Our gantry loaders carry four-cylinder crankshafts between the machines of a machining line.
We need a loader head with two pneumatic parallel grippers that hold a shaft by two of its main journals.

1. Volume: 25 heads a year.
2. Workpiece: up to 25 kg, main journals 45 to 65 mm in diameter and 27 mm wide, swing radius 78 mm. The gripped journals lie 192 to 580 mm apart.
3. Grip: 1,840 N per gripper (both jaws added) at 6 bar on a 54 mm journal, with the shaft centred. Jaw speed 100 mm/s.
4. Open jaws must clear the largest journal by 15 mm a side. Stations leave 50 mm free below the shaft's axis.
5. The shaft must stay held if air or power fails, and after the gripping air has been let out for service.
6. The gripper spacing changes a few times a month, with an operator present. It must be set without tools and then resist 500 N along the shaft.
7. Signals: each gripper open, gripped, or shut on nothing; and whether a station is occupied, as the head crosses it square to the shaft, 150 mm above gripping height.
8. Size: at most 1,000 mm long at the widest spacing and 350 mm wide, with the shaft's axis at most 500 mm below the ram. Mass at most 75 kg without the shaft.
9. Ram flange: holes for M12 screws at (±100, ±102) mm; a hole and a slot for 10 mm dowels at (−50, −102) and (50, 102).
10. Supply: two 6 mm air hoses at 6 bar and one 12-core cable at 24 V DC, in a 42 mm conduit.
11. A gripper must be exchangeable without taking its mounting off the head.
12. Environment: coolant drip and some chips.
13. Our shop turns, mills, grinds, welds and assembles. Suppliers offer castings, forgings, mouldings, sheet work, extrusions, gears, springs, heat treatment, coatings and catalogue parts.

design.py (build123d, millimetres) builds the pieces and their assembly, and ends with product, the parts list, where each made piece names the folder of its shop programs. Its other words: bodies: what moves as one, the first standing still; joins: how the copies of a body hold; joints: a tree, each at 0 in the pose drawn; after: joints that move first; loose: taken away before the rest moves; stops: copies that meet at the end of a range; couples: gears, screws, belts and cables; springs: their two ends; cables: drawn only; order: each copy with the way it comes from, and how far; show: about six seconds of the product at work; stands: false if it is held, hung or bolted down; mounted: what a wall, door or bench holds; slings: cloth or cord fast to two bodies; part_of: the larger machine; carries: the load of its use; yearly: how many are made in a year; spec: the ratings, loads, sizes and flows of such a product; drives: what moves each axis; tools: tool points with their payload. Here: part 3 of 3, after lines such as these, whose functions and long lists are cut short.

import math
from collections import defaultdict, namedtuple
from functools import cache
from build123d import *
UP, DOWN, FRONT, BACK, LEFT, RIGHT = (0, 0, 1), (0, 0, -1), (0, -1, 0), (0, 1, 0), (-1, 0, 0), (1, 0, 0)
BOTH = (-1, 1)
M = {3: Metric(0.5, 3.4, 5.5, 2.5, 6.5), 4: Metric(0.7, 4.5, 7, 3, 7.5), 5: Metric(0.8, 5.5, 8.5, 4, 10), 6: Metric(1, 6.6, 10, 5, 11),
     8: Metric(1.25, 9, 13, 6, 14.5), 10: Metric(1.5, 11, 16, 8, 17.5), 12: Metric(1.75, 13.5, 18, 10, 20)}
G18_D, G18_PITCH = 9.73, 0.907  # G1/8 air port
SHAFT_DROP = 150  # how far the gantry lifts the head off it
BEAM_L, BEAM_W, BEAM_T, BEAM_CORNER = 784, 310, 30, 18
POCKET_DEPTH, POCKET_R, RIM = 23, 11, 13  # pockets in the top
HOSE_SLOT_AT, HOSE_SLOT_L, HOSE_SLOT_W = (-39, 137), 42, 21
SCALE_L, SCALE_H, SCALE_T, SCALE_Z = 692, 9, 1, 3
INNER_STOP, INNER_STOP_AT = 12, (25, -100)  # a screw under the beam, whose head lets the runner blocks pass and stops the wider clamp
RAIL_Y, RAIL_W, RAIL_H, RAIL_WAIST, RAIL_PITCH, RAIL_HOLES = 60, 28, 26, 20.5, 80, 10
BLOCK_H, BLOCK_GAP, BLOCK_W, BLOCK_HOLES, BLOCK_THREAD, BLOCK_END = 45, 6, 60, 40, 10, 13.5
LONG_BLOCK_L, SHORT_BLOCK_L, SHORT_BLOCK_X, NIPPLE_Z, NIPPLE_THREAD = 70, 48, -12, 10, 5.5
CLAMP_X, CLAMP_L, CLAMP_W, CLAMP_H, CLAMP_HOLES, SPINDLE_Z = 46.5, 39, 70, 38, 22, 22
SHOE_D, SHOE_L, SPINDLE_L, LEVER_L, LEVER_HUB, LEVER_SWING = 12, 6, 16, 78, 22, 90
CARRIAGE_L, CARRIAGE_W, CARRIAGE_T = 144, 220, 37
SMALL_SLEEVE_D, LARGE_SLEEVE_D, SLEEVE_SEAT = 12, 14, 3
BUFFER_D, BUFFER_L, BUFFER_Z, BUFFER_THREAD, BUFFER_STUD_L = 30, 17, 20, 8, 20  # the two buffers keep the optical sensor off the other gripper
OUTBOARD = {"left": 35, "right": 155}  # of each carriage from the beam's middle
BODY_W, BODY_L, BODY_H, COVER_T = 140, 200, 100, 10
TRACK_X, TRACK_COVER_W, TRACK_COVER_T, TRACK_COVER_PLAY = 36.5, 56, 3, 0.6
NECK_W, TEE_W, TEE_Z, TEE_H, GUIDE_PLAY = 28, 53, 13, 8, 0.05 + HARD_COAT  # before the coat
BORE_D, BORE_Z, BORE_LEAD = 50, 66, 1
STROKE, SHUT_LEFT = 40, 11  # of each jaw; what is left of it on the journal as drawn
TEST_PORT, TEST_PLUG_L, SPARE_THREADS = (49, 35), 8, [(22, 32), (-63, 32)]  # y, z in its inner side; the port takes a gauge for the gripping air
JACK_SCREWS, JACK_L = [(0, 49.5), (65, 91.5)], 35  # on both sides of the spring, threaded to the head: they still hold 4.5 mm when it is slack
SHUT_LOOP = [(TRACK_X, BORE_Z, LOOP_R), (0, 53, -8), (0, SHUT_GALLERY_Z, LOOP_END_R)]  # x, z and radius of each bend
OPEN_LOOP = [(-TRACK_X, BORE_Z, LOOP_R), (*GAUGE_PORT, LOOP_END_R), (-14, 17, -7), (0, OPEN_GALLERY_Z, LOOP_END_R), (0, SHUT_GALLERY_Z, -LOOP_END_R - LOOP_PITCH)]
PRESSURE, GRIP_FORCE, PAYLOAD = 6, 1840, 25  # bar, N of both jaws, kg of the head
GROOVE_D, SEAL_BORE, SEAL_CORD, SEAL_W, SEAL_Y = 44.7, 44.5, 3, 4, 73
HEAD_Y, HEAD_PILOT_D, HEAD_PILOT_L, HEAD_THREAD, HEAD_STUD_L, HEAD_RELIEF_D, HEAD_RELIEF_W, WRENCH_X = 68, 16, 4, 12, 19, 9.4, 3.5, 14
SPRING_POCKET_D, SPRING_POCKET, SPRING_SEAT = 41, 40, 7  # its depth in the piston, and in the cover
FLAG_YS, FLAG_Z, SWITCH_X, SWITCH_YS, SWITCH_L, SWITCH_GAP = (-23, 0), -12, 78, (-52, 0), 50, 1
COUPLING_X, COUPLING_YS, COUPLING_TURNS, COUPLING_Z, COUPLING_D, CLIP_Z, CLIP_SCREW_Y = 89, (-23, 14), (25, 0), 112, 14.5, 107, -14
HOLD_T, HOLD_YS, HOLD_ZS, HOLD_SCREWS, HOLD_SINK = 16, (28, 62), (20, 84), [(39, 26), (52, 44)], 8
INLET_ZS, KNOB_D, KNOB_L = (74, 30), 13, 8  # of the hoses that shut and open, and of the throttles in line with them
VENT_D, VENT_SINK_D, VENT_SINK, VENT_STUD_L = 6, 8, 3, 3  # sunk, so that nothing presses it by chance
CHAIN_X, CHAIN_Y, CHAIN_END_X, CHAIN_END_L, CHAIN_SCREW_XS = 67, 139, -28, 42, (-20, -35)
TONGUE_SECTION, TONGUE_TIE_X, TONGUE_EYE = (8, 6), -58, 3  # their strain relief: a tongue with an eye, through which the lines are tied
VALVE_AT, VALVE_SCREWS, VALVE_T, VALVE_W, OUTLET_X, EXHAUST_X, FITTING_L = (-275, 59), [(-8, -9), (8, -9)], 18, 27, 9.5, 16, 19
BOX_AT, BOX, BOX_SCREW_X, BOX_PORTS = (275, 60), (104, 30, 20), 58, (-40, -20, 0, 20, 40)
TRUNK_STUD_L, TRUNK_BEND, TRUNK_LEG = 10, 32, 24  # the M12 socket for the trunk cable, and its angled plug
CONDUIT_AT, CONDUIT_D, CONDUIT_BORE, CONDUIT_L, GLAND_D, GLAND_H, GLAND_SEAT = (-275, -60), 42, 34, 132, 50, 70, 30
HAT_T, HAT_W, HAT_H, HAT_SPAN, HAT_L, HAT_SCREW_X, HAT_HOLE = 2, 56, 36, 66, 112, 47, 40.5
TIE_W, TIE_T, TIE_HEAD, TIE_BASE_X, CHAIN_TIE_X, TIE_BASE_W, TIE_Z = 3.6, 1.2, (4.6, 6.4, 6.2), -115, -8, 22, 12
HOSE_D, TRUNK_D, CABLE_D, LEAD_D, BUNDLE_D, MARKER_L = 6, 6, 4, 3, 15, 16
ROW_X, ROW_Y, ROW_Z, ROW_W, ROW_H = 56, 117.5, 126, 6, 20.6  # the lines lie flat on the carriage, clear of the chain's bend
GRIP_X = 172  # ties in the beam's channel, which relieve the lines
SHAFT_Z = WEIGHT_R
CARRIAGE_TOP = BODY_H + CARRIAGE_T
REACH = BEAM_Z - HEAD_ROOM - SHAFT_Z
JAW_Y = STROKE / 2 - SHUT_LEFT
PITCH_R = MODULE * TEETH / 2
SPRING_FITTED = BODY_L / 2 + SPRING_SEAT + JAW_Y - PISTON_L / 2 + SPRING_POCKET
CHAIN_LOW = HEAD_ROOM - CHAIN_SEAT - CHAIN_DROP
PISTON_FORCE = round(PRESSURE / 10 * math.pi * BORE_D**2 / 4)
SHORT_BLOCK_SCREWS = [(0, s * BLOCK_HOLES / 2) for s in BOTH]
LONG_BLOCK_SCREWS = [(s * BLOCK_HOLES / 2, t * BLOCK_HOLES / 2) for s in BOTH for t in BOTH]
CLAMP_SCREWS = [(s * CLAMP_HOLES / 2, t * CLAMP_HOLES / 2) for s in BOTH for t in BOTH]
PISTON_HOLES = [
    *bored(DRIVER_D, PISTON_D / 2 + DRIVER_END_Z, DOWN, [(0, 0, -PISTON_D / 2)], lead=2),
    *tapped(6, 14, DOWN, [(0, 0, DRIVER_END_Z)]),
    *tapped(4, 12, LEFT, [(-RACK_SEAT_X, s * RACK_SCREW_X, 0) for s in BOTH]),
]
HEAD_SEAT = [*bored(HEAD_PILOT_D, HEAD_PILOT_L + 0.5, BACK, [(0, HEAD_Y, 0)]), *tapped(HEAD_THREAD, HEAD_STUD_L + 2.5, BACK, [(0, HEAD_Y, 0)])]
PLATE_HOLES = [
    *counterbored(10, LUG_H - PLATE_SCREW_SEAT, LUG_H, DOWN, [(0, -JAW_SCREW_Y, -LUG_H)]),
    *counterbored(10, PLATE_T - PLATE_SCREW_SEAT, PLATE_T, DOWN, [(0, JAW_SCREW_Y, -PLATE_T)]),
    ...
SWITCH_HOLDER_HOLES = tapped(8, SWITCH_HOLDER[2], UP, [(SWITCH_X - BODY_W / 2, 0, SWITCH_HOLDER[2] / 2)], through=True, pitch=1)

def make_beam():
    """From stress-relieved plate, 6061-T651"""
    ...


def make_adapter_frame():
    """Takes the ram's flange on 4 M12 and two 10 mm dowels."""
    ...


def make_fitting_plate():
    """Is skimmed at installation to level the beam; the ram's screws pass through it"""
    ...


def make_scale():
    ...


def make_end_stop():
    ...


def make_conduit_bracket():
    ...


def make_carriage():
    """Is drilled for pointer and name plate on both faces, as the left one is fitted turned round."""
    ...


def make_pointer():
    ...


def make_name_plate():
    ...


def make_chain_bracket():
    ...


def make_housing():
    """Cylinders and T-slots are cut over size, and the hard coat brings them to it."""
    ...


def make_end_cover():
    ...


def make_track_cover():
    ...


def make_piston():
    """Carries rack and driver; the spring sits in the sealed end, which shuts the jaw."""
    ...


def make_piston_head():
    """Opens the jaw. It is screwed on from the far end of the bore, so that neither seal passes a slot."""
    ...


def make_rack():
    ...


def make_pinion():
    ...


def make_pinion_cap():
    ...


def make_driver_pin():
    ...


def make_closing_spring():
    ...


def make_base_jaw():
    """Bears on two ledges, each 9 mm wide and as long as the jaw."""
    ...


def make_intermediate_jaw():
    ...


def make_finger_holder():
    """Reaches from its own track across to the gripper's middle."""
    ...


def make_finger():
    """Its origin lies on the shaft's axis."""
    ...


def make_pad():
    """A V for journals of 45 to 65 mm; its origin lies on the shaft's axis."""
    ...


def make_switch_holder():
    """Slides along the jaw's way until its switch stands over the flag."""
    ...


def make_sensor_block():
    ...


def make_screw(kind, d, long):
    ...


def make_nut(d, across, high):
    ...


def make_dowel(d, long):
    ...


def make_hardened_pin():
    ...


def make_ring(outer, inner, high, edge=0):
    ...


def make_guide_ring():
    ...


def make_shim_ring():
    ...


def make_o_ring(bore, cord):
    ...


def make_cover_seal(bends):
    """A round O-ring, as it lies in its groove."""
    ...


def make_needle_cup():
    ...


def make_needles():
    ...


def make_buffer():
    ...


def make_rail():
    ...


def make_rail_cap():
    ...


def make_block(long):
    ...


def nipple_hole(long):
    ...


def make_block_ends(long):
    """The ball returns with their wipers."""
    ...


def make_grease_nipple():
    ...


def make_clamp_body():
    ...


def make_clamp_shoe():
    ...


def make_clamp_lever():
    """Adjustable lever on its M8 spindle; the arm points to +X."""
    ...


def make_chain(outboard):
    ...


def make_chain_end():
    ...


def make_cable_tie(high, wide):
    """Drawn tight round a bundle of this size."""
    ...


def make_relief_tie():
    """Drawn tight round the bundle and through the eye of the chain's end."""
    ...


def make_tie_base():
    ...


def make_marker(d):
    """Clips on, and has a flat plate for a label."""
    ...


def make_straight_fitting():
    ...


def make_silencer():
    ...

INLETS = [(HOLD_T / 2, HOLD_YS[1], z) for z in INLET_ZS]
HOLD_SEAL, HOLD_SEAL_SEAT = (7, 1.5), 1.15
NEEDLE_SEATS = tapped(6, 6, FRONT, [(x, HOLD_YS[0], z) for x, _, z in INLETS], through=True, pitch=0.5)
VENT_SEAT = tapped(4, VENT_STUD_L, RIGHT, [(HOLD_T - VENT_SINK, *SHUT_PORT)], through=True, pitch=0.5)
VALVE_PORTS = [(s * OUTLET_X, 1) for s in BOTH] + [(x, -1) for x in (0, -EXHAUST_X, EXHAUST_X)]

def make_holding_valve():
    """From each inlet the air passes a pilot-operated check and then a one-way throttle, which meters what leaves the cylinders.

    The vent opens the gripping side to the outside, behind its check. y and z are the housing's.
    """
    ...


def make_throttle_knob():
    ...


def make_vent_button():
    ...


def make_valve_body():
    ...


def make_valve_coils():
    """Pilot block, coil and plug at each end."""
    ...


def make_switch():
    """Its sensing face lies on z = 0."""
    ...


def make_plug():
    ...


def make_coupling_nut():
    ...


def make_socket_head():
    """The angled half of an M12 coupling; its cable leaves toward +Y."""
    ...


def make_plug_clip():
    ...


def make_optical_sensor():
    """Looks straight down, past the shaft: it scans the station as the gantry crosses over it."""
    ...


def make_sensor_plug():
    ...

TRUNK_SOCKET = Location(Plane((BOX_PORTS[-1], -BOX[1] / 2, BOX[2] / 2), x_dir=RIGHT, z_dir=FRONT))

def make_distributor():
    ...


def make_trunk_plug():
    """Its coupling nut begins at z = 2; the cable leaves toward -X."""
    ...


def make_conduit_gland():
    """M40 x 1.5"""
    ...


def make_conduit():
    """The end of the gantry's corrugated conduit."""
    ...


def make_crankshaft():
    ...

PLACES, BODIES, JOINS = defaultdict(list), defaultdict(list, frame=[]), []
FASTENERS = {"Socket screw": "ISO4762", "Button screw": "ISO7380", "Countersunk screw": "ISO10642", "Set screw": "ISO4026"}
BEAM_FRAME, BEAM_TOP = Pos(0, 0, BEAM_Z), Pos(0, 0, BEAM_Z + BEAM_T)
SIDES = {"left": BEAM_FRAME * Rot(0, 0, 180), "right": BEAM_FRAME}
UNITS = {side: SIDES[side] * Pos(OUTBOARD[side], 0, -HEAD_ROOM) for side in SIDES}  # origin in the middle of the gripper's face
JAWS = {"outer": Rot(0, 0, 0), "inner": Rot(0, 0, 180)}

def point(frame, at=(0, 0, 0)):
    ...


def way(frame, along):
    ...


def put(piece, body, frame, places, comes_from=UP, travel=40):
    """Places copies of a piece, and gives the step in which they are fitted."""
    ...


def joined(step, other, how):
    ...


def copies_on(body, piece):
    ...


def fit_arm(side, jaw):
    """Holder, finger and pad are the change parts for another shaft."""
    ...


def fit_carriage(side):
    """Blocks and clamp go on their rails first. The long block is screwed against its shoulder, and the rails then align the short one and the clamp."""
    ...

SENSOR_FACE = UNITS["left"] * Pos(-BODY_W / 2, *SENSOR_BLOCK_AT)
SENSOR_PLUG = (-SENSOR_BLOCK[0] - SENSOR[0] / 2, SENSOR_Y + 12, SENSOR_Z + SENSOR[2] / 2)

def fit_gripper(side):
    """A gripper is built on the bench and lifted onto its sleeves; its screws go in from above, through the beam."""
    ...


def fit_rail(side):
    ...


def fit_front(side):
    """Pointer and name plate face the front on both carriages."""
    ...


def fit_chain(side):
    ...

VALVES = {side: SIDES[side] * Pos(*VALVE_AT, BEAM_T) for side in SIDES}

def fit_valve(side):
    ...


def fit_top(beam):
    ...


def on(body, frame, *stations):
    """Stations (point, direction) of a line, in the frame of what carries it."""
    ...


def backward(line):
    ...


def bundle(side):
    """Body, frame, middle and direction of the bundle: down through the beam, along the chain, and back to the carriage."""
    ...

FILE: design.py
def strand(side, across, outward, stations=slice(None)):
    """One line of the bundle, offset across it and toward the outside of its bends."""
    line = []
    for body, frame, at, along in bundle(side)[stations]:
        along = Vector(along).normalized()
        line += on(body, frame, (tuple(Vector(at) + Vector(-along.Z, 0, along.X) * outward + Vector(0, across, 0)), tuple(along)))
    return line


def in_row(across, up):
    """One line's way across the carriage."""
    return [((-48, ROW_Y + 4 + across / 2, ROW_Z + up), (1, -0.15, 0)), *[((x, ROW_Y, ROW_Z + up), RIGHT) for x in (-22, ROW_X)]]


def in_channel(across, up):
    """One line's way under the adapter, from right to left."""
    return on_top(*[((s * (GRIP_X + 3), across, TIE_Z - POCKET_DEPTH + up), LEFT) for s in (1, -1)])


def on_top(*stations, side="right"):
    return on("frame", SIDES[side] * Pos(0, 0, BEAM_T), *stations)


def through_marker(at, along):
    return [(tuple(Vector(at) + Vector(along) * s * (MARKER_L / 2 + 1)), along) for s in BOTH]


INLET_X, INLET_MOUTH = (BODY_W + HOLD_T) / 2, HOLD_YS[1] + FITTING_L
HOSE_MARKERS = [((INLET_X, INLET_MOUTH + 10, INLET_ZS[0]), FRONT), ((INLET_X + 3, 110, 57), DOWN)]
LEAD_MARKERS = [((COUPLING_X, COUPLING_YS[0], 62), DOWN), ((COUPLING_X + 4, COUPLING_YS[1], 44), DOWN)]
BUNDLE_CABLES = {"left": (4.3, 0, -4.3), "right": (4.3, 0)}


def tie(piece, body, frame, at, along, head):
    return {"put": put(piece, body, frame, [Location(Plane(at, x_dir=head, z_dir=along))])["put"], "in_place": "tied"}


def fit_ties(side):
    """Ties relieve the lines on bases above the slot, before the chain and in the channel; on the tongue of the chain's moving end; and on a base on the carriage."""
    body, unit, y, steps = f"{side} carriage", UNITS[side], HOSE_SLOT_AT[1], []
    seats = [(SIDES[side] * Pos(TIE_BASE_X, y, BEAM_T), UP), (SIDES[side] * Pos(CHAIN_TIE_X, y, 0) * Rot(180, 0, 0), FRONT),
             (BEAM_TOP * Pos(GRIP_X if side == "right" else -GRIP_X, 0, -POCKET_DEPTH), FRONT)]
    for seat, head in seats:
        base = joined(put("Tie base", "frame", seat, [Pos()]), BEAM, "glue")
        steps += [base, joined(tie("Cable tie", "frame", seat, (0, 0, TIE_Z), RIGHT, head), base, "tie")]
    chain_end, carriage = [{"put": copies_on(body, piece)} for piece in ("Chain end", "Carriage")]
    base = joined(put("Tie base", body, unit, [Location(Plane((ROW_X, CARRIAGE_W / 2, ROW_Z), x_dir=RIGHT, z_dir=BACK))], BACK, 20), carriage, "glue")
    steps += [
        joined(tie("Relief tie", body, unit, (CHAIN_END_X + TONGUE_TIE_X, CHAIN_Y, CHAIN_LOW), RIGHT, DOWN), chain_end, "tie"),
        tie("Cable tie", *bundle(side)[-1], UP),
        base,
        joined(tie("Row tie", body, unit, (ROW_X, ROW_Y, ROW_Z), RIGHT, UP), base, "tie"),
    ]
    markers = [put(piece, body, unit, [Location(Plane(at, x_dir=RIGHT, z_dir=along))], RIGHT, 20)
               for piece, places in (("Hose marker", HOSE_MARKERS), ("Cable marker", LEAD_MARKERS)) for at, along in places]
    return steps + markers


def hoses(side):
    mouth, lines = VALVE_W / 2 + FITTING_L, []
    tails = [[*in_row(-3.2, 1.1), ((INLET_X + 1, 118, 104), DOWN), *through_marker(*HOSE_MARKERS[0])],
             [*in_row(3.2, 7.3), ((INLET_X + 8, 116, 106), DOWN), ((INLET_X + 7, 114, 84), (-0.15, -0.2, -1)), *through_marker(*HOSE_MARKERS[1]), ((INLET_X, INLET_MOUTH + 5, INLET_ZS[1]), FRONT)]]
    for s, z, tail in zip(BOTH, INLET_ZS, tails):
        start = on("frame", VALVES[side], *[((-s * OUTLET_X, y, VALVE_T / 2), BACK) for y in (mouth - 12, mouth + 8)], ((50, HOSE_SLOT_AT[1] - VALVE_AT[1] + 3.2 * s, 4), RIGHT))
        end = on(f"{side} carriage", UNITS[side], *tail, *[((INLET_X, INLET_MOUTH - y, z), FRONT) for y in (1, 12)])
        lines.append(start + strand(side, 3.2 * s, 2.6) + end)
    return lines


def down_conduit(x, y):
    return on("frame", BEAM_TOP * Pos(*CONDUIT_AT), *[((x, y, z), DOWN) for z in (HAT_H + GLAND_H - GLAND_SEAT + CONDUIT_L, HAT_H - 6)])


def supply_hoses():
    inlets = {side: on("frame", VALVES[side], *[((0, -VALVE_W / 2 - FITTING_L + y, VALVE_T / 2), BACK) for y in (-2, 12)]) for side in SIDES}
    across = on_top(((-258, -40, 6), (0.3, 1, -0.5)), ((-228, -3.5, -10), RIGHT)) + backward(in_channel(-3.1, 0)) + on_top(((215, -3.1, -2), (1, 0, 0.35)), ((250, -3, 9), RIGHT))
    return [down_conduit(-4, 6) + on_top(((-278, -28, 9), BACK)) + inlets["right"], down_conduit(6, -2) + across + inlets["left"]]


def socket(k, s):
    """A socket of the distributor, as the start of a cable."""
    return on("frame", BEAM_TOP * Pos(*BOX_AT), *[((BOX_PORTS[k], s * (BOX[1] / 2 + out), BOX[2] / 2), (0, s, 0)) for out in (1, 12)])


def under_adapter(k):
    """From a front socket along the beam's channel to its left half."""
    across, up = [(2.05, 4.95), (-2.05, 4.95), (2.05, -4.95), (-2.05, -4.95)][k]
    lane = (BOX_AT[0] + BOX_PORTS[k] - 20, [6, 1, 3, -2][k], [2, -1, -15, -17][k])
    return socket(k, -1) + on_top((lane, LEFT)) + in_channel(across, up)


def round_distributor(k, x):
    """From a rear socket round the distributor's end and across the channel."""
    s, port = math.copysign(1, x - BOX_AT[0]), BOX_AT[0] + BOX_PORTS[k]
    y = 102 + 5 * k * (s < 0)
    return socket(k, 1) + on_top(((port + 18 * s, y, 9), (s, 0, 0)), ((x - 22 * s, y, 6), (s, 0, 0)), ((x, 70, 4), FRONT), ((x, -50, 4), FRONT))


def trunk_cable():
    plug = on("frame", BEAM_TOP * Pos(*BOX_AT) * TRUNK_SOCKET, *[((x - TRUNK_LEG, 0, TRUNK_BEND), RIGHT) for x in (-2, 9)])
    return down_conduit(-4, -6) + on_top(((-272, -38, 4), (0.2, 1, -0.5)), ((-235, 3.1, -10), RIGHT)) + backward(in_channel(3.1, 0)) + on_top(((235, 4, -8), (1, 0, 0.2))) + plug

def coil_cables():
    def gland(side, s):
        return on("frame", VALVES[side], ((s * 92, 12, VALVE_T / 2), BACK), *[((s * x, 27.5, VALVE_T / 2), (-s, 0, 0)) for x in (77, 68)])

    return [
        round_distributor(0, 183) + gland("left", 1),
        round_distributor(4, 367) + gland("left", -1),
        under_adapter(2) + on_top(((-202, 21, -11), (0, 1, 0.5)), ((-194, 48, 5), (0.4, 1, 0.3))) + gland("right", 1),
        under_adapter(3) + on_top(((-215, -2, -18), LEFT), ((-325, 0, -14), LEFT), ((-366, 34, 3), (-0.1, 1, 0.5))) + gland("right", -1),
    ]


def sensor_cables(side):
    body, unit, head, lines = f"{side} carriage", UNITS[side], COUPLING_Z + 14, []
    (near, far), (x, y, z), turn = COUPLING_YS, SENSOR_PLUG, math.radians(COUPLING_TURNS[0])
    ends = [
        on(body, unit, *in_row(4.3, -8.3), ((77, 99, 109), (0, -1, -0.2)), ((76.5, 50, 118), (0, -1, 0.2)), ((76.5, 14, head), FRONT),
           *[((COUPLING_X - d * math.sin(turn), near + d * math.cos(turn), head), (math.sin(turn), -math.cos(turn), 0)) for d in (16, 7)]),
        on(body, unit, *in_row(0, -4.1), ((78.5, 99, 114), (0.1, -1, -0.1)), *[((COUPLING_X, far + d, head), FRONT) for d in (18, 7)]),
        on(body, SENSOR_FACE, ((x - 9, y + 18, z + 35), (0.4, -0.9, 0.3)), ((x - 1, y + 2, z + 25), (0.15, -0.35, -1)), ((x, y, z + 15), DOWN), ((x, y, z + 7), DOWN)),
    ]
    for k, across in enumerate(BUNDLE_CABLES[side]):
        lane = 171 + across
        start = round_distributor(k + 1, lane) if side == "left" else under_adapter(1 - k) + on_top(((-190 - across * 1.3, 19, -1), (0, 1, 0.3)), ((-lane, 66, 4), BACK))
        corner = on_top(((-lane, 112, 4), BACK), ((-146, HOSE_SLOT_AT[1] + across, 6), RIGHT), side=side)
        lines.append(start + corner + strand(side, across, -3.4, slice(-2 if k == 2 else None)) + ends[k])
    return lines


def switch_leads(side):
    """Each hangs from its plug in a loop, and comes down on its switch."""
    top, lines = FLAG_Z + M[4].head / 2 + SWITCH_GAP + SWITCH_L, []
    loops = [[((92, -33, 41), FRONT), ((94, -43, 52), UP), ((87, -49, 63), (-1, -0.7, 0))], [((96, 4, 24), FRONT), ((97, -6, 36), UP), ((96, -6, 52), UP), ((88, -1, 63), (-1, 0.5, 0))]]
    for y, plug_y, marker, loop in zip(SWITCH_YS, COUPLING_YS, LEAD_MARKERS, loops):
        plug = [((COUPLING_X, plug_y, COUPLING_Z - down), DOWN) for down in (31, 37)]
        lines.append(on(f"{side} carriage", UNITS[side], *plug, *through_marker(*marker), *loop, *[((SWITCH_X, y, top + up), DOWN) for up in (8, -4)]))
    return lines


BEAM = put("Beam", "frame", BEAM_FRAME, [Pos()])
ORDER = [BEAM, joined(put("Scale", "frame", BEAM_FRAME, [Pos(0, -BEAM_W / 2, SCALE_Z) * Rot(90, 0, 0)], FRONT), BEAM, "glue")]
for fit in (fit_rail, fit_carriage, fit_gripper, fit_chain, fit_front, fit_valve):
    ORDER += fit("left") + fit("right")
ORDER += fit_top(BEAM) + fit_ties("left") + fit_ties("right")
SHAFT_AT = ((OUTBOARD["right"] - OUTBOARD["left"]) / 2, 0, SHAFT_Z)
ORDER += fit_arm("left", "outer") + fit_arm("right", "inner") + [put("Crankshaft", "shaft", Pos(*SHAFT_AT), [Pos()], FRONT, 200)]
ORDER += fit_arm("left", "inner") + fit_arm("right", "outer")

if __name__ == "__main__":
    assembly = Compound(children=[
        *[at * make_beam() for at in PLACES["Beam"]],  # Beam
        *[at * make_scale() for at in PLACES["Scale"]],  # Scale
        *[at * make_rail() for at in PLACES["Rail"]],  # Rail
        *[at * make_rail_cap() for at in PLACES["Rail cap"]],  # Rail cap
        *[at * make_housing() for at in PLACES["Housing"]],  # Housing
        *[at * make_piston() for at in PLACES["Piston"]],  # Piston
        *[at * make_rack() for at in PLACES["Rack"]],  # Rack
        *[at * make_guide_ring() for at in PLACES["Guide ring"]],  # Guide ring
        *[at * make_o_ring(SEAL_BORE, SEAL_CORD) for at in PLACES["Piston seal"]],  # Piston seal
        *[at * make_piston_head() for at in PLACES["Piston head"]],  # Piston head
        *[at * make_base_jaw() for at in PLACES["Base jaw"]],  # Base jaw
        *[at * make_driver_pin() for at in PLACES["Driver pin"]],  # Driver pin
        *[at * make_pinion() for at in PLACES["Pinion"]],  # Pinion
        *[at * make_needle_cup() for at in PLACES["Needle bearing cup"]],  # Needle bearing cup
        *[at * make_hardened_pin() for at in PLACES["Pinion pin"]],  # Pinion pin
        *[at * make_shim_ring() for at in PLACES["Shim ring"]],  # Shim ring
        *[at * make_needles() for at in PLACES["Needles"]],  # Needles
        *[at * make_pinion_cap() for at in PLACES["Pinion cap"]],  # Pinion cap
        *[at * make_end_cover() for at in PLACES["End cover"]],  # End cover
        *[at * make_cover_seal(SHUT_LOOP) for at in PLACES["Shut seal"]],  # Shut seal
        *[at * make_cover_seal(OPEN_LOOP) for at in PLACES["Open seal"]],  # Open seal
        *[at * make_dowel(4, 12) for at in PLACES["Dowel 4x12"]],  # Dowel 4x12
        *[at * make_screw("Set screw", 5, 5) for at in PLACES["Gauge plug"]],  # Gauge plug
        *[at * make_closing_spring() for at in PLACES["Closing spring"]],  # Closing spring
        *[at * make_track_cover() for at in PLACES["Track cover"]],  # Track cover
        *[at * make_ring(LARGE_SLEEVE_D, 10.5, 2 * SLEEVE_SEAT - 0.2, 0.4) for at in PLACES["Centring sleeve 14"]],  # Centring sleeve 14
        *[at * make_intermediate_jaw() for at in PLACES["Intermediate jaw"]],  # Intermediate jaw
        *[at * make_nut(4, 7, 3.2) for at in PLACES["Nut M4"]],  # Nut M4
        *[at * make_holding_valve() for at in PLACES["Holding valve"]],  # Holding valve
        *[at * make_throttle_knob() for at in PLACES["Throttle knob"]],  # Throttle knob
        *[at * make_vent_button() for at in PLACES["Vent button"]],  # Vent button
        *[at * make_screw("Set screw", G18_D, TEST_PLUG_L) for at in PLACES["Test plug"]],  # Test plug
        *[at * make_o_ring(*HOLD_SEAL) for at in PLACES["Port seal"]],  # Port seal
        *[at * make_straight_fitting() for at in PLACES["Push-in fitting"]],  # Push-in fitting
        *[at * make_switch_holder() for at in PLACES["Switch holder"]],  # Switch holder
        *[at * make_switch() for at in PLACES["Proximity switch"]],  # Proximity switch
        *[at * make_nut(8, 13, 4) for at in PLACES["Switch nut"]],  # Switch nut
        *[at * make_carriage() for at in PLACES["Carriage"]],  # Carriage
        *[at * make_block(SHORT_BLOCK_L) for at in PLACES["Short block"]],  # Short block
        *[at * make_block_ends(SHORT_BLOCK_L) for at in PLACES["Short block ends"]],  # Short block ends
        *[at * make_block(LONG_BLOCK_L) for at in PLACES["Long block"]],  # Long block
        *[at * make_block_ends(LONG_BLOCK_L) for at in PLACES["Long block ends"]],  # Long block ends
        *[at * make_grease_nipple() for at in PLACES["Grease nipple"]],  # Grease nipple
        *[at * make_clamp_body() for at in PLACES["Clamp body"]],  # Clamp body
        *[at * make_clamp_shoe() for at in PLACES["Clamp shoe"]],  # Clamp shoe
        *[at * make_clamp_lever() for at in PLACES["Clamp lever"]],  # Clamp lever
        *[at * make_ring(SMALL_SLEEVE_D, 8.5, 2 * SLEEVE_SEAT - 0.2, 0.4) for at in PLACES["Centring sleeve 12"]],  # Centring sleeve 12
        *[at * make_buffer() for at in PLACES["Buffer"]],  # Buffer
        *[at * make_plug_clip() for at in PLACES["Plug clip"]],  # Plug clip
        *[at * make_plug() for at in PLACES["M12 plug"]],  # M12 plug
        *[at * make_coupling_nut() for at in PLACES["M12 nut"]],  # M12 nut
        *[at * make_socket_head() for at in PLACES["M12 socket"]],  # M12 socket
        *[at * make_sensor_block() for at in PLACES["Sensor block"]],  # Sensor block
        *[at * make_optical_sensor() for at in PLACES["Optical sensor"]],  # Optical sensor
        *[at * make_sensor_plug() for at in PLACES["Sensor plug"]],  # Sensor plug
        *[at * make_end_stop() for at in PLACES["End stop"]],  # End stop
        *[at * make_chain_end() for at in PLACES["Chain end"]],  # Chain end
        *[at * make_chain_bracket() for at in PLACES["Chain bracket"]],  # Chain bracket
        *[at * make_chain(OUTBOARD["left"]) for at in PLACES["Left chain"]],  # Left chain
        *[at * make_chain(OUTBOARD["right"]) for at in PLACES["Right chain"]],  # Right chain
        *[at * make_name_plate() for at in PLACES["Name plate"]],  # Name plate
        *[at * make_pointer() for at in PLACES["Pointer"]],  # Pointer
        *[at * make_valve_body() for at in PLACES["Valve body"]],  # Valve body
        *[at * make_valve_coils() for at in PLACES["Valve coils"]],  # Valve coils
        *[at * make_silencer() for at in PLACES["Silencer"]],  # Silencer
        *[at * make_adapter_frame() for at in PLACES["Adapter frame"]],  # Adapter frame
        *[at * make_conduit_gland() for at in PLACES["Conduit gland"]],  # Conduit gland
        *[at * make_conduit_bracket() for at in PLACES["Conduit bracket"]],  # Conduit bracket
        *[at * make_nut(40, 46, 6) for at in PLACES["Gland nut"]],  # Gland nut
        *[at * make_dowel(10, 30) for at in PLACES["Dowel 10x30"]],  # Dowel 10x30
        *[at * make_dowel(10, 40) for at in PLACES["Dowel 10x40"]],  # Dowel 10x40
        *[at * make_fitting_plate() for at in PLACES["Fitting plate"]],  # Fitting plate
        *[at * make_distributor() for at in PLACES["Distributor"]],  # Distributor
        *[at * make_trunk_plug() for at in PLACES["Trunk plug"]],  # Trunk plug
        *[at * make_conduit() for at in PLACES["Conduit"]],  # Conduit
        *[at * make_tie_base() for at in PLACES["Tie base"]],  # Tie base
        *[at * make_cable_tie(BUNDLE_D, BUNDLE_D) for at in PLACES["Cable tie"]],  # Cable tie
        *[at * make_cable_tie(ROW_H, ROW_W) for at in PLACES["Row tie"]],  # Row tie
        *[at * make_relief_tie() for at in PLACES["Relief tie"]],  # Relief tie
        *[at * make_marker(HOSE_D) for at in PLACES["Hose marker"]],  # Hose marker
        *[at * make_marker(LEAD_D) for at in PLACES["Cable marker"]],  # Cable marker
        *[at * make_finger_holder() for at in PLACES["Finger holder"]],  # Finger holder
        *[at * make_finger() for at in PLACES["Finger"]],  # Finger
        *[at * make_pad() for at in PLACES["Pad"]],  # Pad
        *[at * make_dowel(6, 16) for at in PLACES["Dowel 6x16"]],  # Dowel 6x16
        *[at * make_crankshaft() for at in PLACES["Crankshaft"]],  # Crankshaft
        *[at * make_screw("Button screw", 3, 6) for at in PLACES["Button screw M3x6"]],  # Button screw M3x6
        *[at * make_screw("Button screw", 4, 10) for at in PLACES["Button screw M4x10"]],  # Button screw M4x10
        *[at * make_screw("Button screw", 4, 12) for at in PLACES["Button screw M4x12"]],  # Button screw M4x12
        *[at * make_screw("Button screw", 4, 16) for at in PLACES["Button screw M4x16"]],  # Button screw M4x16
        *[at * make_screw("Countersunk screw", 3, 8) for at in PLACES["Countersunk screw M3x8"]],  # Countersunk screw M3x8
        *[at * make_screw("Countersunk screw", 4, 12) for at in PLACES["Countersunk screw M4x12"]],  # Countersunk screw M4x12
        *[at * make_screw("Countersunk screw", 4, 16) for at in PLACES["Countersunk screw M4x16"]],  # Countersunk screw M4x16
        *[at * make_screw("Countersunk screw", 6, 25) for at in PLACES["Countersunk screw M6x25"]],  # Countersunk screw M6x25
        *[at * make_screw("Set screw", 5, 6) for at in PLACES["Set screw M5x6"]],  # Set screw M5x6
        *[at * make_screw("Socket screw", 3, 25) for at in PLACES["Socket screw M3x25"]],  # Socket screw M3x25
        *[at * make_screw("Socket screw", 4, 10) for at in PLACES["Socket screw M4x10"]],  # Socket screw M4x10
        *[at * make_screw("Socket screw", 4, 12) for at in PLACES["Socket screw M4x12"]],  # Socket screw M4x12
        *[at * make_screw("Socket screw", 4, 16) for at in PLACES["Socket screw M4x16"]],  # Socket screw M4x16
        *[at * make_screw("Socket screw", 4, 20) for at in PLACES["Socket screw M4x20"]],  # Socket screw M4x20
        *[at * make_screw("Socket screw", 4, 25) for at in PLACES["Socket screw M4x25"]],  # Socket screw M4x25
        *[at * make_screw("Socket screw", 4, JACK_L) for at in PLACES["Socket screw M4x35"]],  # Socket screw M4x35
        *[at * make_screw("Socket screw", 4, 45) for at in PLACES["Socket screw M4x45"]],  # Socket screw M4x45
        *[at * make_screw("Socket screw", 5, 12) for at in PLACES["Socket screw M5x12"]],  # Socket screw M5x12
        *[at * make_screw("Socket screw", 6, 12) for at in PLACES["Socket screw M6x12"]],  # Socket screw M6x12
        *[at * make_screw("Socket screw", 6, 16) for at in PLACES["Socket screw M6x16"]],  # Socket screw M6x16
        *[at * make_screw("Socket screw", 6, 25) for at in PLACES["Socket screw M6x25"]],  # Socket screw M6x25
        *[at * make_screw("Socket screw", 6, 70) for at in PLACES["Socket screw M6x70"]],  # Socket screw M6x70
        *[at * make_screw("Socket screw", 8, 25) for at in PLACES["Socket screw M8x25"]],  # Socket screw M8x25
        *[at * make_screw("Socket screw", 8, 30) for at in PLACES["Socket screw M8x30"]],  # Socket screw M8x30
        *[at * make_screw("Socket screw", 8, 35) for at in PLACES["Socket screw M8x35"]],  # Socket screw M8x35
        *[at * make_screw("Socket screw", 10, 25) for at in PLACES["Socket screw M10x25"]],  # Socket screw M10x25
        *[at * make_screw("Socket screw", 10, 35) for at in PLACES["Socket screw M10x35"]],  # Socket screw M10x35
        *[at * make_screw("Socket screw", 10, 70) for at in PLACES["Socket screw M10x70"]],  # Socket screw M10x70
        *[at * make_screw("Socket screw", INNER_STOP, 16) for at in PLACES["Socket screw M12x16"]],  # Socket screw M12x16
        *[at * make_screw("Socket screw", 12, 35) for at in PLACES["Socket screw M12x35"]],  # Socket screw M12x35
    ])


def made(name, material, finish, **more):
    return {name: {"folder": name.lower().replace(" ", "_"), "material": material, "finish": finish, **more}}


def bought(name, what, material, finish, grams, **more):
    return {name: {"bought": what, "material": material, "finish": finish, "grams": grams, **more}}


def thread(d, pitch, start, end, male=False):
    return {"male": male, "d": d, "pitch": pitch, "from": list(start), "to": list(end)}


def threads_of(holes):
    return [thread(h.d, h.pitch, h.at, Vector(h.at) - Vector(h.out) * h.depth) for h in holes if h.how == "tap"]


def joints(side):
    unit, carriage, opened = UNITS[side], f"{side} carriage", {f"{s} outer jaw": STROKE - SHUT_LEFT for s in SIDES}
    rail, other = f"Rail-{list(SIDES).index(side) + 1}", next(s for s in SIDES if s != side)
    return [
        {"name": carriage, "type": "slide", "on": "frame", "moves": carriage, "at": point(unit, (0, 0, CARRIAGE_TOP)), "axis": way(unit, RIGHT),
         "range": [-INWARD[side], OUTWARD[side]], "after": {**opened, "shaft": SHAFT_DROP, **both("clamp", -LEVER_SWING), f"{other} carriage": OUTWARD[other]},
         "holds_by": [*copies_on(f"{side} lever", "Clamp shoe"), rail]},
        {"name": f"{side} clamp", "type": "screw", "on": carriage, "moves": f"{side} lever", "at": point(unit, (CLAMP_X, -RAIL_Y - CLAMP_W / 2, CARRIAGE_TOP + SPINDLE_Z)),
         "axis": way(unit, FRONT), "pitch": -M[8].pitch, "range": [-LEVER_SWING, 0]},
        *[{"name": f"{side} {jaw} jaw", "type": "slide", "on": carriage, "moves": f"{side} {jaw} jaw", "at": point(unit * turn, (TRACK_X, JAW_Y, TEE_Z + TEE_H / 2)),
           "axis": way(unit * turn, FRONT), "range": [-SHUT_LEFT, STROKE - SHUT_LEFT]} for jaw, turn in JAWS.items()],
        {"name": f"{side} pinion", "type": "hinge", "on": carriage, "moves": f"{side} pinion", "at": point(unit, (0, 0, BORE_Z)), "axis": list(DOWN)},
    ]


def couples(side):
    pinion, racks = copies_on(f"{side} pinion", "Pinion")[0], {jaw: copies_on(f"{side} {jaw} jaw", "Rack")[0] for jaw in JAWS}
    return [
        {"follows": f"{side} pinion", "drive": f"{side} outer jaw", "ratio": math.degrees(1 / PITCH_R), "between": [pinion, racks["outer"]]},
        {"follows": f"{side} inner jaw", "drive": f"{side} pinion", "ratio": math.radians(PITCH_R), "between": [racks["inner"], pinion]},
    ]


def stops(side):
    k = list(SIDES).index(side) + 1
    return [
        {"joint": f"{side} carriage", "at": OUTWARD[side], "between": [f"Clamp body-{k}", f"End stop-{k}"]},
        {"joint": f"{side} carriage", "at": -INWARD[side], "between": [f"Clamp body-{k}", f"Socket screw M{INNER_STOP}x16-{k}"]},
        *[{"joint": f"{side} outer jaw", "at": at, "between": [*copies_on(f"{side} outer jaw", piece), cover]}
          for at, piece, cover in zip((STROKE - SHUT_LEFT, -SHUT_LEFT), ("Piston", "Piston head"), copies_on(f"{side} carriage", "End cover"))],
    ]


def springs(side):
    seat = -BODY_L / 2 - SPRING_SEAT
    return [{"copy": name, "from": [f"{side} carriage", point(UNITS[side] * turn, (TRACK_X, seat, BORE_Z))],
             "to": [f"{side} {jaw} jaw", point(UNITS[side] * turn, (TRACK_X, seat + SPRING_FITTED, BORE_Z))]}
            for (jaw, turn), name in zip(JAWS.items(), copies_on(f"{side} carriage", "Closing spring"))]


def both(move, value):
    return {f"{side} {move}": value for side in SIDES}


OUTWARD = {side: BEAM_L / 2 - OUTBOARD[side] - CLAMP_X - CLAMP_L / 2 for side in SIDES}
INNER_STOP_FACE = INNER_STOP_AT[0] + math.sqrt((M[INNER_STOP].head / 2)**2 - (INNER_STOP_AT[1] + RAIL_Y + CLAMP_W / 2)**2)
INWARD = {side: round(OUTBOARD[side] + CLAMP_X - CLAMP_L / 2 - INNER_STOP_FACE, 1) for side in SIDES}  # unless the other carriage's buffer comes first
GUIDE, CLAMP = "profile rail 30, 784 long, with hole caps", "manual rail clamp for size 30 rail, left-hand M8 spindle, lever 78 mm, holds 1 kN"
VALVE, COUPLING = "pneumatic solenoid valve 5/2, G1/8, 24 V DC 3 W, two coils", "M12 A-coded coupling, 3 pins, straight plug and angled socket, 250 V 4 A"
HOLDING = "pressure-holding valve, double pilot-operated check with one-way throttles on the cylinder side and a manual vent, flanged, G1/8, 10 bar"
OPTICAL, NEEDLE = "diffuse optical sensor, PNP, 24 V DC 30 mA, range 400 mm, with plug", "drawn cup needle bearing HK1012, 10 x 14 x 12"
BLOCKS = {"Short": ("ball runner block 30, short, 24 kN", 560, SHORT_BLOCK_L, SHORT_BLOCK_SCREWS),
          "Long": ("ball runner block 30, standard, 38.7 kN", 820, LONG_BLOCK_L, LONG_BLOCK_SCREWS)}
AIR_STUD = [thread(G18_D, G18_PITCH, (0, 0, 0), (0, 0, -6), True)]

product = {
    "name": "Twin pneumatic crankshaft gripper",
    "yearly": 25,
    "part_of": "gantry loader",
    "stands": False,
    "mounted": ["Fitting plate-1"],
    "pieces": {
        **made("Beam", "aluminium 6061-T6", "aluminium"),
        **made("Adapter frame", "aluminium 6061-T6", "aluminium"),
        **made("Fitting plate", "aluminium 6061-T6", "aluminium"),
        **made("Scale", "ABS", "white plastic"),
        **made("End stop", "steel C45", "zinc steel"),
        **made("Conduit bracket", "steel DC01", "zinc steel"),
        **made("Carriage", "aluminium 6061-T6", "aluminium"),
        **made("Pointer", "steel DC01", "zinc steel"),
        **made("Name plate", "stainless steel 304", "stainless steel"),
        **made("Chain bracket", "steel DC01", "zinc steel"),
        **made("Housing", "aluminium 7075-T6", "black anodised"),
        **made("End cover", "aluminium 7075-T6", "black anodised"),
        **made("Track cover", "stainless steel 304", "stainless steel"),
        **made("Piston", "aluminium 6061-T6", "aluminium", threads=threads_of(HEAD_SEAT + PISTON_HOLES)),
        **made("Piston head", "aluminium 6061-T6", "aluminium",
               threads=[thread(HEAD_THREAD, M[HEAD_THREAD].pitch, (0, HEAD_Y - HEAD_STUD_L, 0), (0, HEAD_Y - HEAD_PILOT_L - HEAD_RELIEF_W, 0), True)]),
        **made("Rack", "case-hardening steel 16MnCr5", "steel"),
        **made("Pinion", "case-hardening steel 16MnCr5", "steel"),
        **made("Pinion cap", "aluminium 6061-T6", "aluminium"),
        **made("Driver pin", "alloy steel 42CrMo4", "steel"),
        **made("Closing spring", "spring steel", "steel"),
        **made("Base jaw", "case-hardening steel 16MnCr5", "ground steel"),
        **made("Intermediate jaw", "aluminium 7075-T6", "black anodised", threads=threads_of(PLATE_HOLES)),
        **made("Finger holder", "case-hardening steel 16MnCr5", "blackened steel"),
        **made("Finger", "case-hardening steel 16MnCr5", "blackened steel"),
        **made("Pad", "case-hardening steel 16MnCr5", "blackened steel"),
        **made("Switch holder", "aluminium 6061-T6", "black anodised", threads=threads_of(SWITCH_HOLDER_HOLES)),
        **made("Sensor block", "aluminium 6061-T6", "black anodised"),
        **bought("Crankshaft", "four-cylinder crankshaft, the workpiece", "forged steel", "steel", 14000, prop=True),
        **bought("Rail", GUIDE, "bearing steel", "ground steel", 3500),
        **bought("Rail cap", "rail hole cap 14 mm", "pom", "black plastic", 0.6),
        **{name: entry for size, (what, grams, long, holes) in BLOCKS.items() for name, entry in {
            **bought(f"{size} block", what, "bearing steel", "ground steel", grams, threads=[thread(8, M[8].pitch, (x, y, 0), (x, y, BLOCK_THREAD)) for x, y in holes]),
            **bought(f"{size} block ends", what, "pom", "black plastic", 60, threads=threads_of(nipple_hole(long)))}.items()},
        **bought("Grease nipple", "grease nipple M6 for runner blocks", "steel", "zinc steel", 3, threads=[thread(6, M[6].pitch, (0, 0, 0), (0, 0, -NIPPLE_THREAD), True)]),
        **bought("Clamp body", CLAMP, "steel", "nickel", 620, threads=[thread(6, M[6].pitch, (x, y, 0), (x, y, 10)) for x, y in CLAMP_SCREWS]
                 + [thread(8, M[8].pitch, (0, -CLAMP_W / 2, SPINDLE_Z), (0, -RAIL_W / 2 - SHOE_L - 0.7, SPINDLE_Z))]),
        **bought("Clamp shoe", CLAMP, "hardened steel", "steel", 5),
        **bought("Clamp lever", CLAMP, "zinc die casting", "black paint", 130, threads=[thread(8, M[8].pitch, (0, 0, 0), (0, 0, -SPINDLE_L), True)]),
        **bought("Buffer", f"rubber buffer {BUFFER_D} x {BUFFER_L}, one M{BUFFER_THREAD} stud", "rubber NR", "black rubber", 30,
                 threads=[thread(BUFFER_THREAD, M[BUFFER_THREAD].pitch, (0, 0, 0), (0, 0, -BUFFER_STUD_L), True)]),
        **bought("Guide ring", "slit piston guide ring 50 x 47 x 10", "PTFE", "#7a5a3a plastic", 6, flexible=True),
        "Piston seal": {"bought": f"ORING {SEAL_BORE}x{SEAL_CORD}", "material": "rubber NBR"},
        "Port seal": {"bought": "ORING {}x{}".format(*HOLD_SEAL), "material": "rubber NBR"},
        **bought("Shut seal", "O-ring 67 x 2, NBR 70", "rubber NBR", "black rubber", 0.8),
        **bought("Open seal", "O-ring 74 x 2, NBR 70", "rubber NBR", "black rubber", 0.9),
        **bought("Pinion pin", "hardened dowel pin 10 m6 x 40, steel, ISO 8734", "hardened steel, 60 HRC", "ground steel", 25),
        **bought("Shim ring", "shim ring 10 x 16 x 1, steel, DIN 988", "steel strip, cold rolled", "steel", 1),
        **bought("Needle bearing cup", NEEDLE, "case-hardened sheet steel", "bright steel", 2.6),
        **bought("Needles", NEEDLE, "bearing steel 100Cr6 needles in a steel cage", "bright steel", 2.2),
        **bought("Centring sleeve 14", "centring sleeve 14 h6 for M10", "hardened steel", "ground steel", 3),
        **bought("Centring sleeve 12", "centring sleeve 12 h6 for M8", "hardened steel", "ground steel", 2.5),
        **bought("Gauge plug", "sealing plug M5, hexagon socket", "brass", "brass", 0.7, threads=[thread(5, M[5].pitch, (0, 0, 0), (0, 0, -5), True)]),
        **bought("Test plug", "taper screw plug DIN906 R1/8, steel, hexagon socket 5", "mild steel S235", "zinc steel", 3.6,
                 threads=[thread(G18_D, G18_PITCH, (0, 0, 0), (0, 0, -TEST_PLUG_L), True)]),
        **{f"{side.title()} chain": {"bought": f"cable chain 26 x 20, pitch 30, radius 48, 14 links, {side}", "material": "pa6", "finish": "black plastic", "grams": 95} for side in SIDES},
        **bought("Chain end", "end bracket with strain-relief tongue for cable chain 26 x 20", "pa6", "black plastic", 7),
        **bought("Cable tie", "cable tie 3.6 x 140, nylon, 180 N", "pa66", "white plastic", 0.7, flexible=True),
        **bought("Row tie", "cable tie 3.6 x 100, nylon, 180 N", "pa66", "white plastic", 0.6, flexible=True),
        **bought("Relief tie", "cable tie 3.6 x 200, nylon, 180 N", "pa66", "white plastic", 0.7, flexible=True),
        **bought("Tie base", "self-adhesive base for cable ties, 22 x 22", "abs", "white plastic", 1.5),
        **bought("Cable marker", "clip-on marker for 3 mm cable", "pvc", "white plastic", 0.5),
        **bought("Hose marker", "clip-on marker for 6 mm hose", "pvc", "light grey plastic", 0.7),
        **bought("Holding valve", HOLDING, "aluminium", "black anodised", 170,
                 threads=[thread(G18_D, G18_PITCH, (x, y, z), (x, y - 8, z)) for x, y, z in INLETS] + threads_of(NEEDLE_SEATS + VENT_SEAT)),
        **bought("Throttle knob", HOLDING, "pom on a brass needle", "black plastic", 3, threads=[thread(6, 0.5, (0, 0, 0), (0, 0, -5), True)]),
        **bought("Vent button", HOLDING, "brass", "brass", 0.8, threads=[thread(4, 0.5, (0, 0, 0), (0, 0, -VENT_STUD_L), True)]),
        **bought("Valve body", VALVE, "aluminium", "aluminium", 58,
                 threads=[thread(G18_D, G18_PITCH, (x, s * VALVE_W / 2, VALVE_T / 2), (x, s * (VALVE_W / 2 - 8), VALVE_T / 2)) for x, s in VALVE_PORTS]),
        **bought("Valve coils", VALVE, "pa6 over copper", "black plastic", 122),
        **bought("Push-in fitting", "push-in pneumatic fitting G1/8, 6 mm tube, straight, 10 bar", "brass", "nickel", 14, threads=AIR_STUD),
        **bought("Silencer", "sintered exhaust silencer G1/8", "brass", "brass", 8, threads=AIR_STUD),
        **bought("Proximity switch", "inductive proximity switch M8 x 1, PNP, 24 V DC 10 mA, range 2 mm", "stainless steel", "stainless steel", 15,
                 threads=[thread(8, 1, (0, 0, 0), (0, 0, SWITCH_L), True)]),
        **bought("M12 plug", COUPLING, "tpu", "black plastic", 10),
        **bought("M12 nut", COUPLING, "brass", "nickel", 3.5),
        **bought("M12 socket", COUPLING, "tpu", "#6fb52c plastic", 6),
        **bought("Plug clip", "holding clip for M12 plugs", "pa6", "black plastic", 2),
        **bought("Optical sensor", OPTICAL, "zinc die casting", "#2c5d9e paint", 60),
        **bought("Sensor plug", OPTICAL, "tpu", "#6fb52c plastic", 5),
        **bought("Distributor", "distributor box, 9 M8 ports and a 12-pin M12 trunk socket, 24 V DC, 1.5 A a pin", "pbt", "dark grey plastic", 160,
                 threads=[thread(12, 1, point(TRUNK_SOCKET), point(TRUNK_SOCKET, (0, 0, TRUNK_STUD_L)), True)]),
        **bought("Trunk plug", "M12 A-coded cable socket, 12 poles, angled, 30 V 1.5 A, moulded on a cable 12 x 0.14 mm2", "tpu", "black plastic", 14,
                 threads=[thread(12, 1, (0, 0, 2), (0, 0, TRUNK_STUD_L))]),
        **bought("Conduit gland", "conduit gland NW36, M40 x 1.5, with retaining clip", "pa6", "black plastic", 45, threads=[thread(40, 1.5, (0, 0, 0), (0, 0, -11), True)]),
        **bought("Gland nut", "lock nut M40 x 1.5", "pa6", "black plastic", 5, threads=[thread(40, 1.5, (0, 0, 0), (0, 0, 6))]),
        **bought("Conduit", "corrugated conduit NW36", "pa6", "black plastic", 25),
        "Nut M4": {"bought": "ISO4032 M4"},
        "Switch nut": {"bought": "ISO4035 M8x1"},
        **{name: {"bought": "ISO2338 " + name.split()[-1]} for name in PLACES if name.startswith("Dowel")},

        **{name: {"bought": f"{standard} {name.split()[-1]}", "finish": "blackened steel" if kind == "Set screw" else "zinc steel"}
           for kind, standard in FASTENERS.items() for name in PLACES if name.startswith(kind)},
        **bought(f"Socket screw M4x{JACK_L}", f"socket head cap screw M4 x {JACK_L}, fully threaded, class 10.9", "alloy steel", "zinc steel", 3.8,
                 threads=[thread(4, M[4].pitch, (0, 0, 0), (0, 0, -JACK_L), True)]),
    },
    "bodies": dict(BODIES),
    "joins": JOINS,
    "joints": [
        *joints("left"), *joints("right"),
        {"name": "shaft", "type": "slide", "on": "frame", "moves": "shaft", "at": list(SHAFT_AT), "axis": list(DOWN), "range": [0, SHAFT_DROP],
         "loose": True, "after": both("outer jaw", STROKE - SHUT_LEFT)},
    ],
    "couples": couples("left") + couples("right"),
    "stops": stops("left") + stops("right"),
    "springs": springs("left") + springs("right"),
    "slings": [[f"{side.title()} chain-1", "frame", f"{side} carriage"] for side in SIDES],
    "drives": [{"joint": f"{side} outer jaw", "by": [*copies_on(f"{side} carriage", "Housing"), *copies_on(f"{side} outer jaw", "Piston")],
                "rated": PISTON_FORCE, "peak": PISTON_FORCE, "speed": 100} for side in SIDES],
    "tools": [{"on": copies_on(f"{side} outer jaw", "Pad")[0], "at": point(UNITS[side], (0, 0, -REACH)), "payload_kg": PAYLOAD / 2} for side in SIDES],
    # The two supply hoses and the trunk cable are the gantry's: they come down its conduit, and part from the head at the valves' push-in
    #   fittings and at the distributor's M12 socket.
    # Air, 6 bar, 330 Nl/min while all jaws move: two 6 mm hoses, one to each 5/2 valve, which exhausts freely; from a valve two hoses run through the
    #   chain to the holding valve, whose checks trap the air if the supply fails, and on through its throttles to the shut and open galleries.
    #   Its vent button lets the gripping air out after lock-out, and the springs still carry the shaft; the test plug takes a gauge for the leak test.
    # Trunk, 12 x 0.14 mm2, 1.5 A a pin: 1 sensor 24 V, 2 sensor 0 V, 3 to 6 the jaw switches, 7 the optical sensor, 8 to 11 the coils, 12 their 0 V.
    # 24 V DC, valve rail, fused at 1 A: from the gantry's safety relay by the trunk cable to the distributor; four coil cables lead to the shut and
    #   open coils, 3 W (0.125 A) each, switched by the gantry's outputs. Its stop button cuts this rail: the valves stay, and the grip holds.
    # 24 V DC, sensor rail, fused at 0.5 A: by the same trunk cable; five grey cables through the chains reach the four jaw switches (10 mA each,
    #   by their M12 couplings) and the optical sensor (30 mA), and bring their PNP signals to the gantry's inputs.
    #   Shut on nothing, a jaw runs 5.8 mm past the smallest journal, and its flag leaves the switch for "gripped".
    "cables": [
        *[{"d": HOSE_D, "finish": "#1f7fe0 plastic", "through": line} for line in hoses("left") + hoses("right") + supply_hoses()],
        {"d": TRUNK_D, "finish": "black rubber", "through": trunk_cable()},
        *[{"d": CABLE_D, "finish": "black rubber", "through": line} for line in coil_cables()],
        *[{"d": CABLE_D, "finish": "light grey plastic", "through": line} for side in SIDES for line in sensor_cables(side)],
        *[{"d": LEAD_D, "finish": "black rubber", "through": line} for side in SIDES for line in switch_leads(side)],
    ],
    "order": ORDER,
    "show": [
        {"move": both("outer jaw", STROKE - SHUT_LEFT), "seconds": 0.6},
        {"move": {"shaft": SHAFT_DROP}, "seconds": 0.7},
        {"move": both("clamp", -LEVER_SWING), "seconds": 0.4},
        {"move": {"left carriage": 170, "right carriage": 110}, "seconds": 1.2},
        {"move": both("carriage", 0), "seconds": 1.2},
        {"move": both("clamp", 0), "seconds": 0.4},
        {"move": {"shaft": 0}, "seconds": 0.7},
        {"move": both("outer jaw", 0), "seconds": 0.8},
    ],
    "carries": [{"on": [pad for side in SIDES for jaw in JAWS for pad in copies_on(f"{side} {jaw} jaw", "Pad")], "newtons": round(9.81 * PAYLOAD)}],
    "spec": {
        "grams": 67000,
        "volts": 24,
        "flows": [{"of": "air", "bar": PRESSURE, "in": point(UNITS[side], (INLET_X, HOLD_YS[1] + 8, z)), "out": point(UNITS[side], (TRACK_X, s * (BODY_L / 2 - 3), BORE_Z)), "bore": 3}
                  for side in SIDES for s, z in zip(BOTH, INLET_ZS)],
        # Both pistons and both jaws of a gripper, as the pinion ties them together
        "work": [{"drive": f"{side} outer jaw", "by": "fluid", "out": f"{side} outer jaw", "travel": STROKE, "newtons": GRIP_FORCE, "rated": 2 * PISTON_FORCE} for side in SIDES],
        "loads": [{"in": name, "bar": PRESSURE} for side in SIDES for name in copies_on(f"{side} carriage", "Housing")],
    },
}
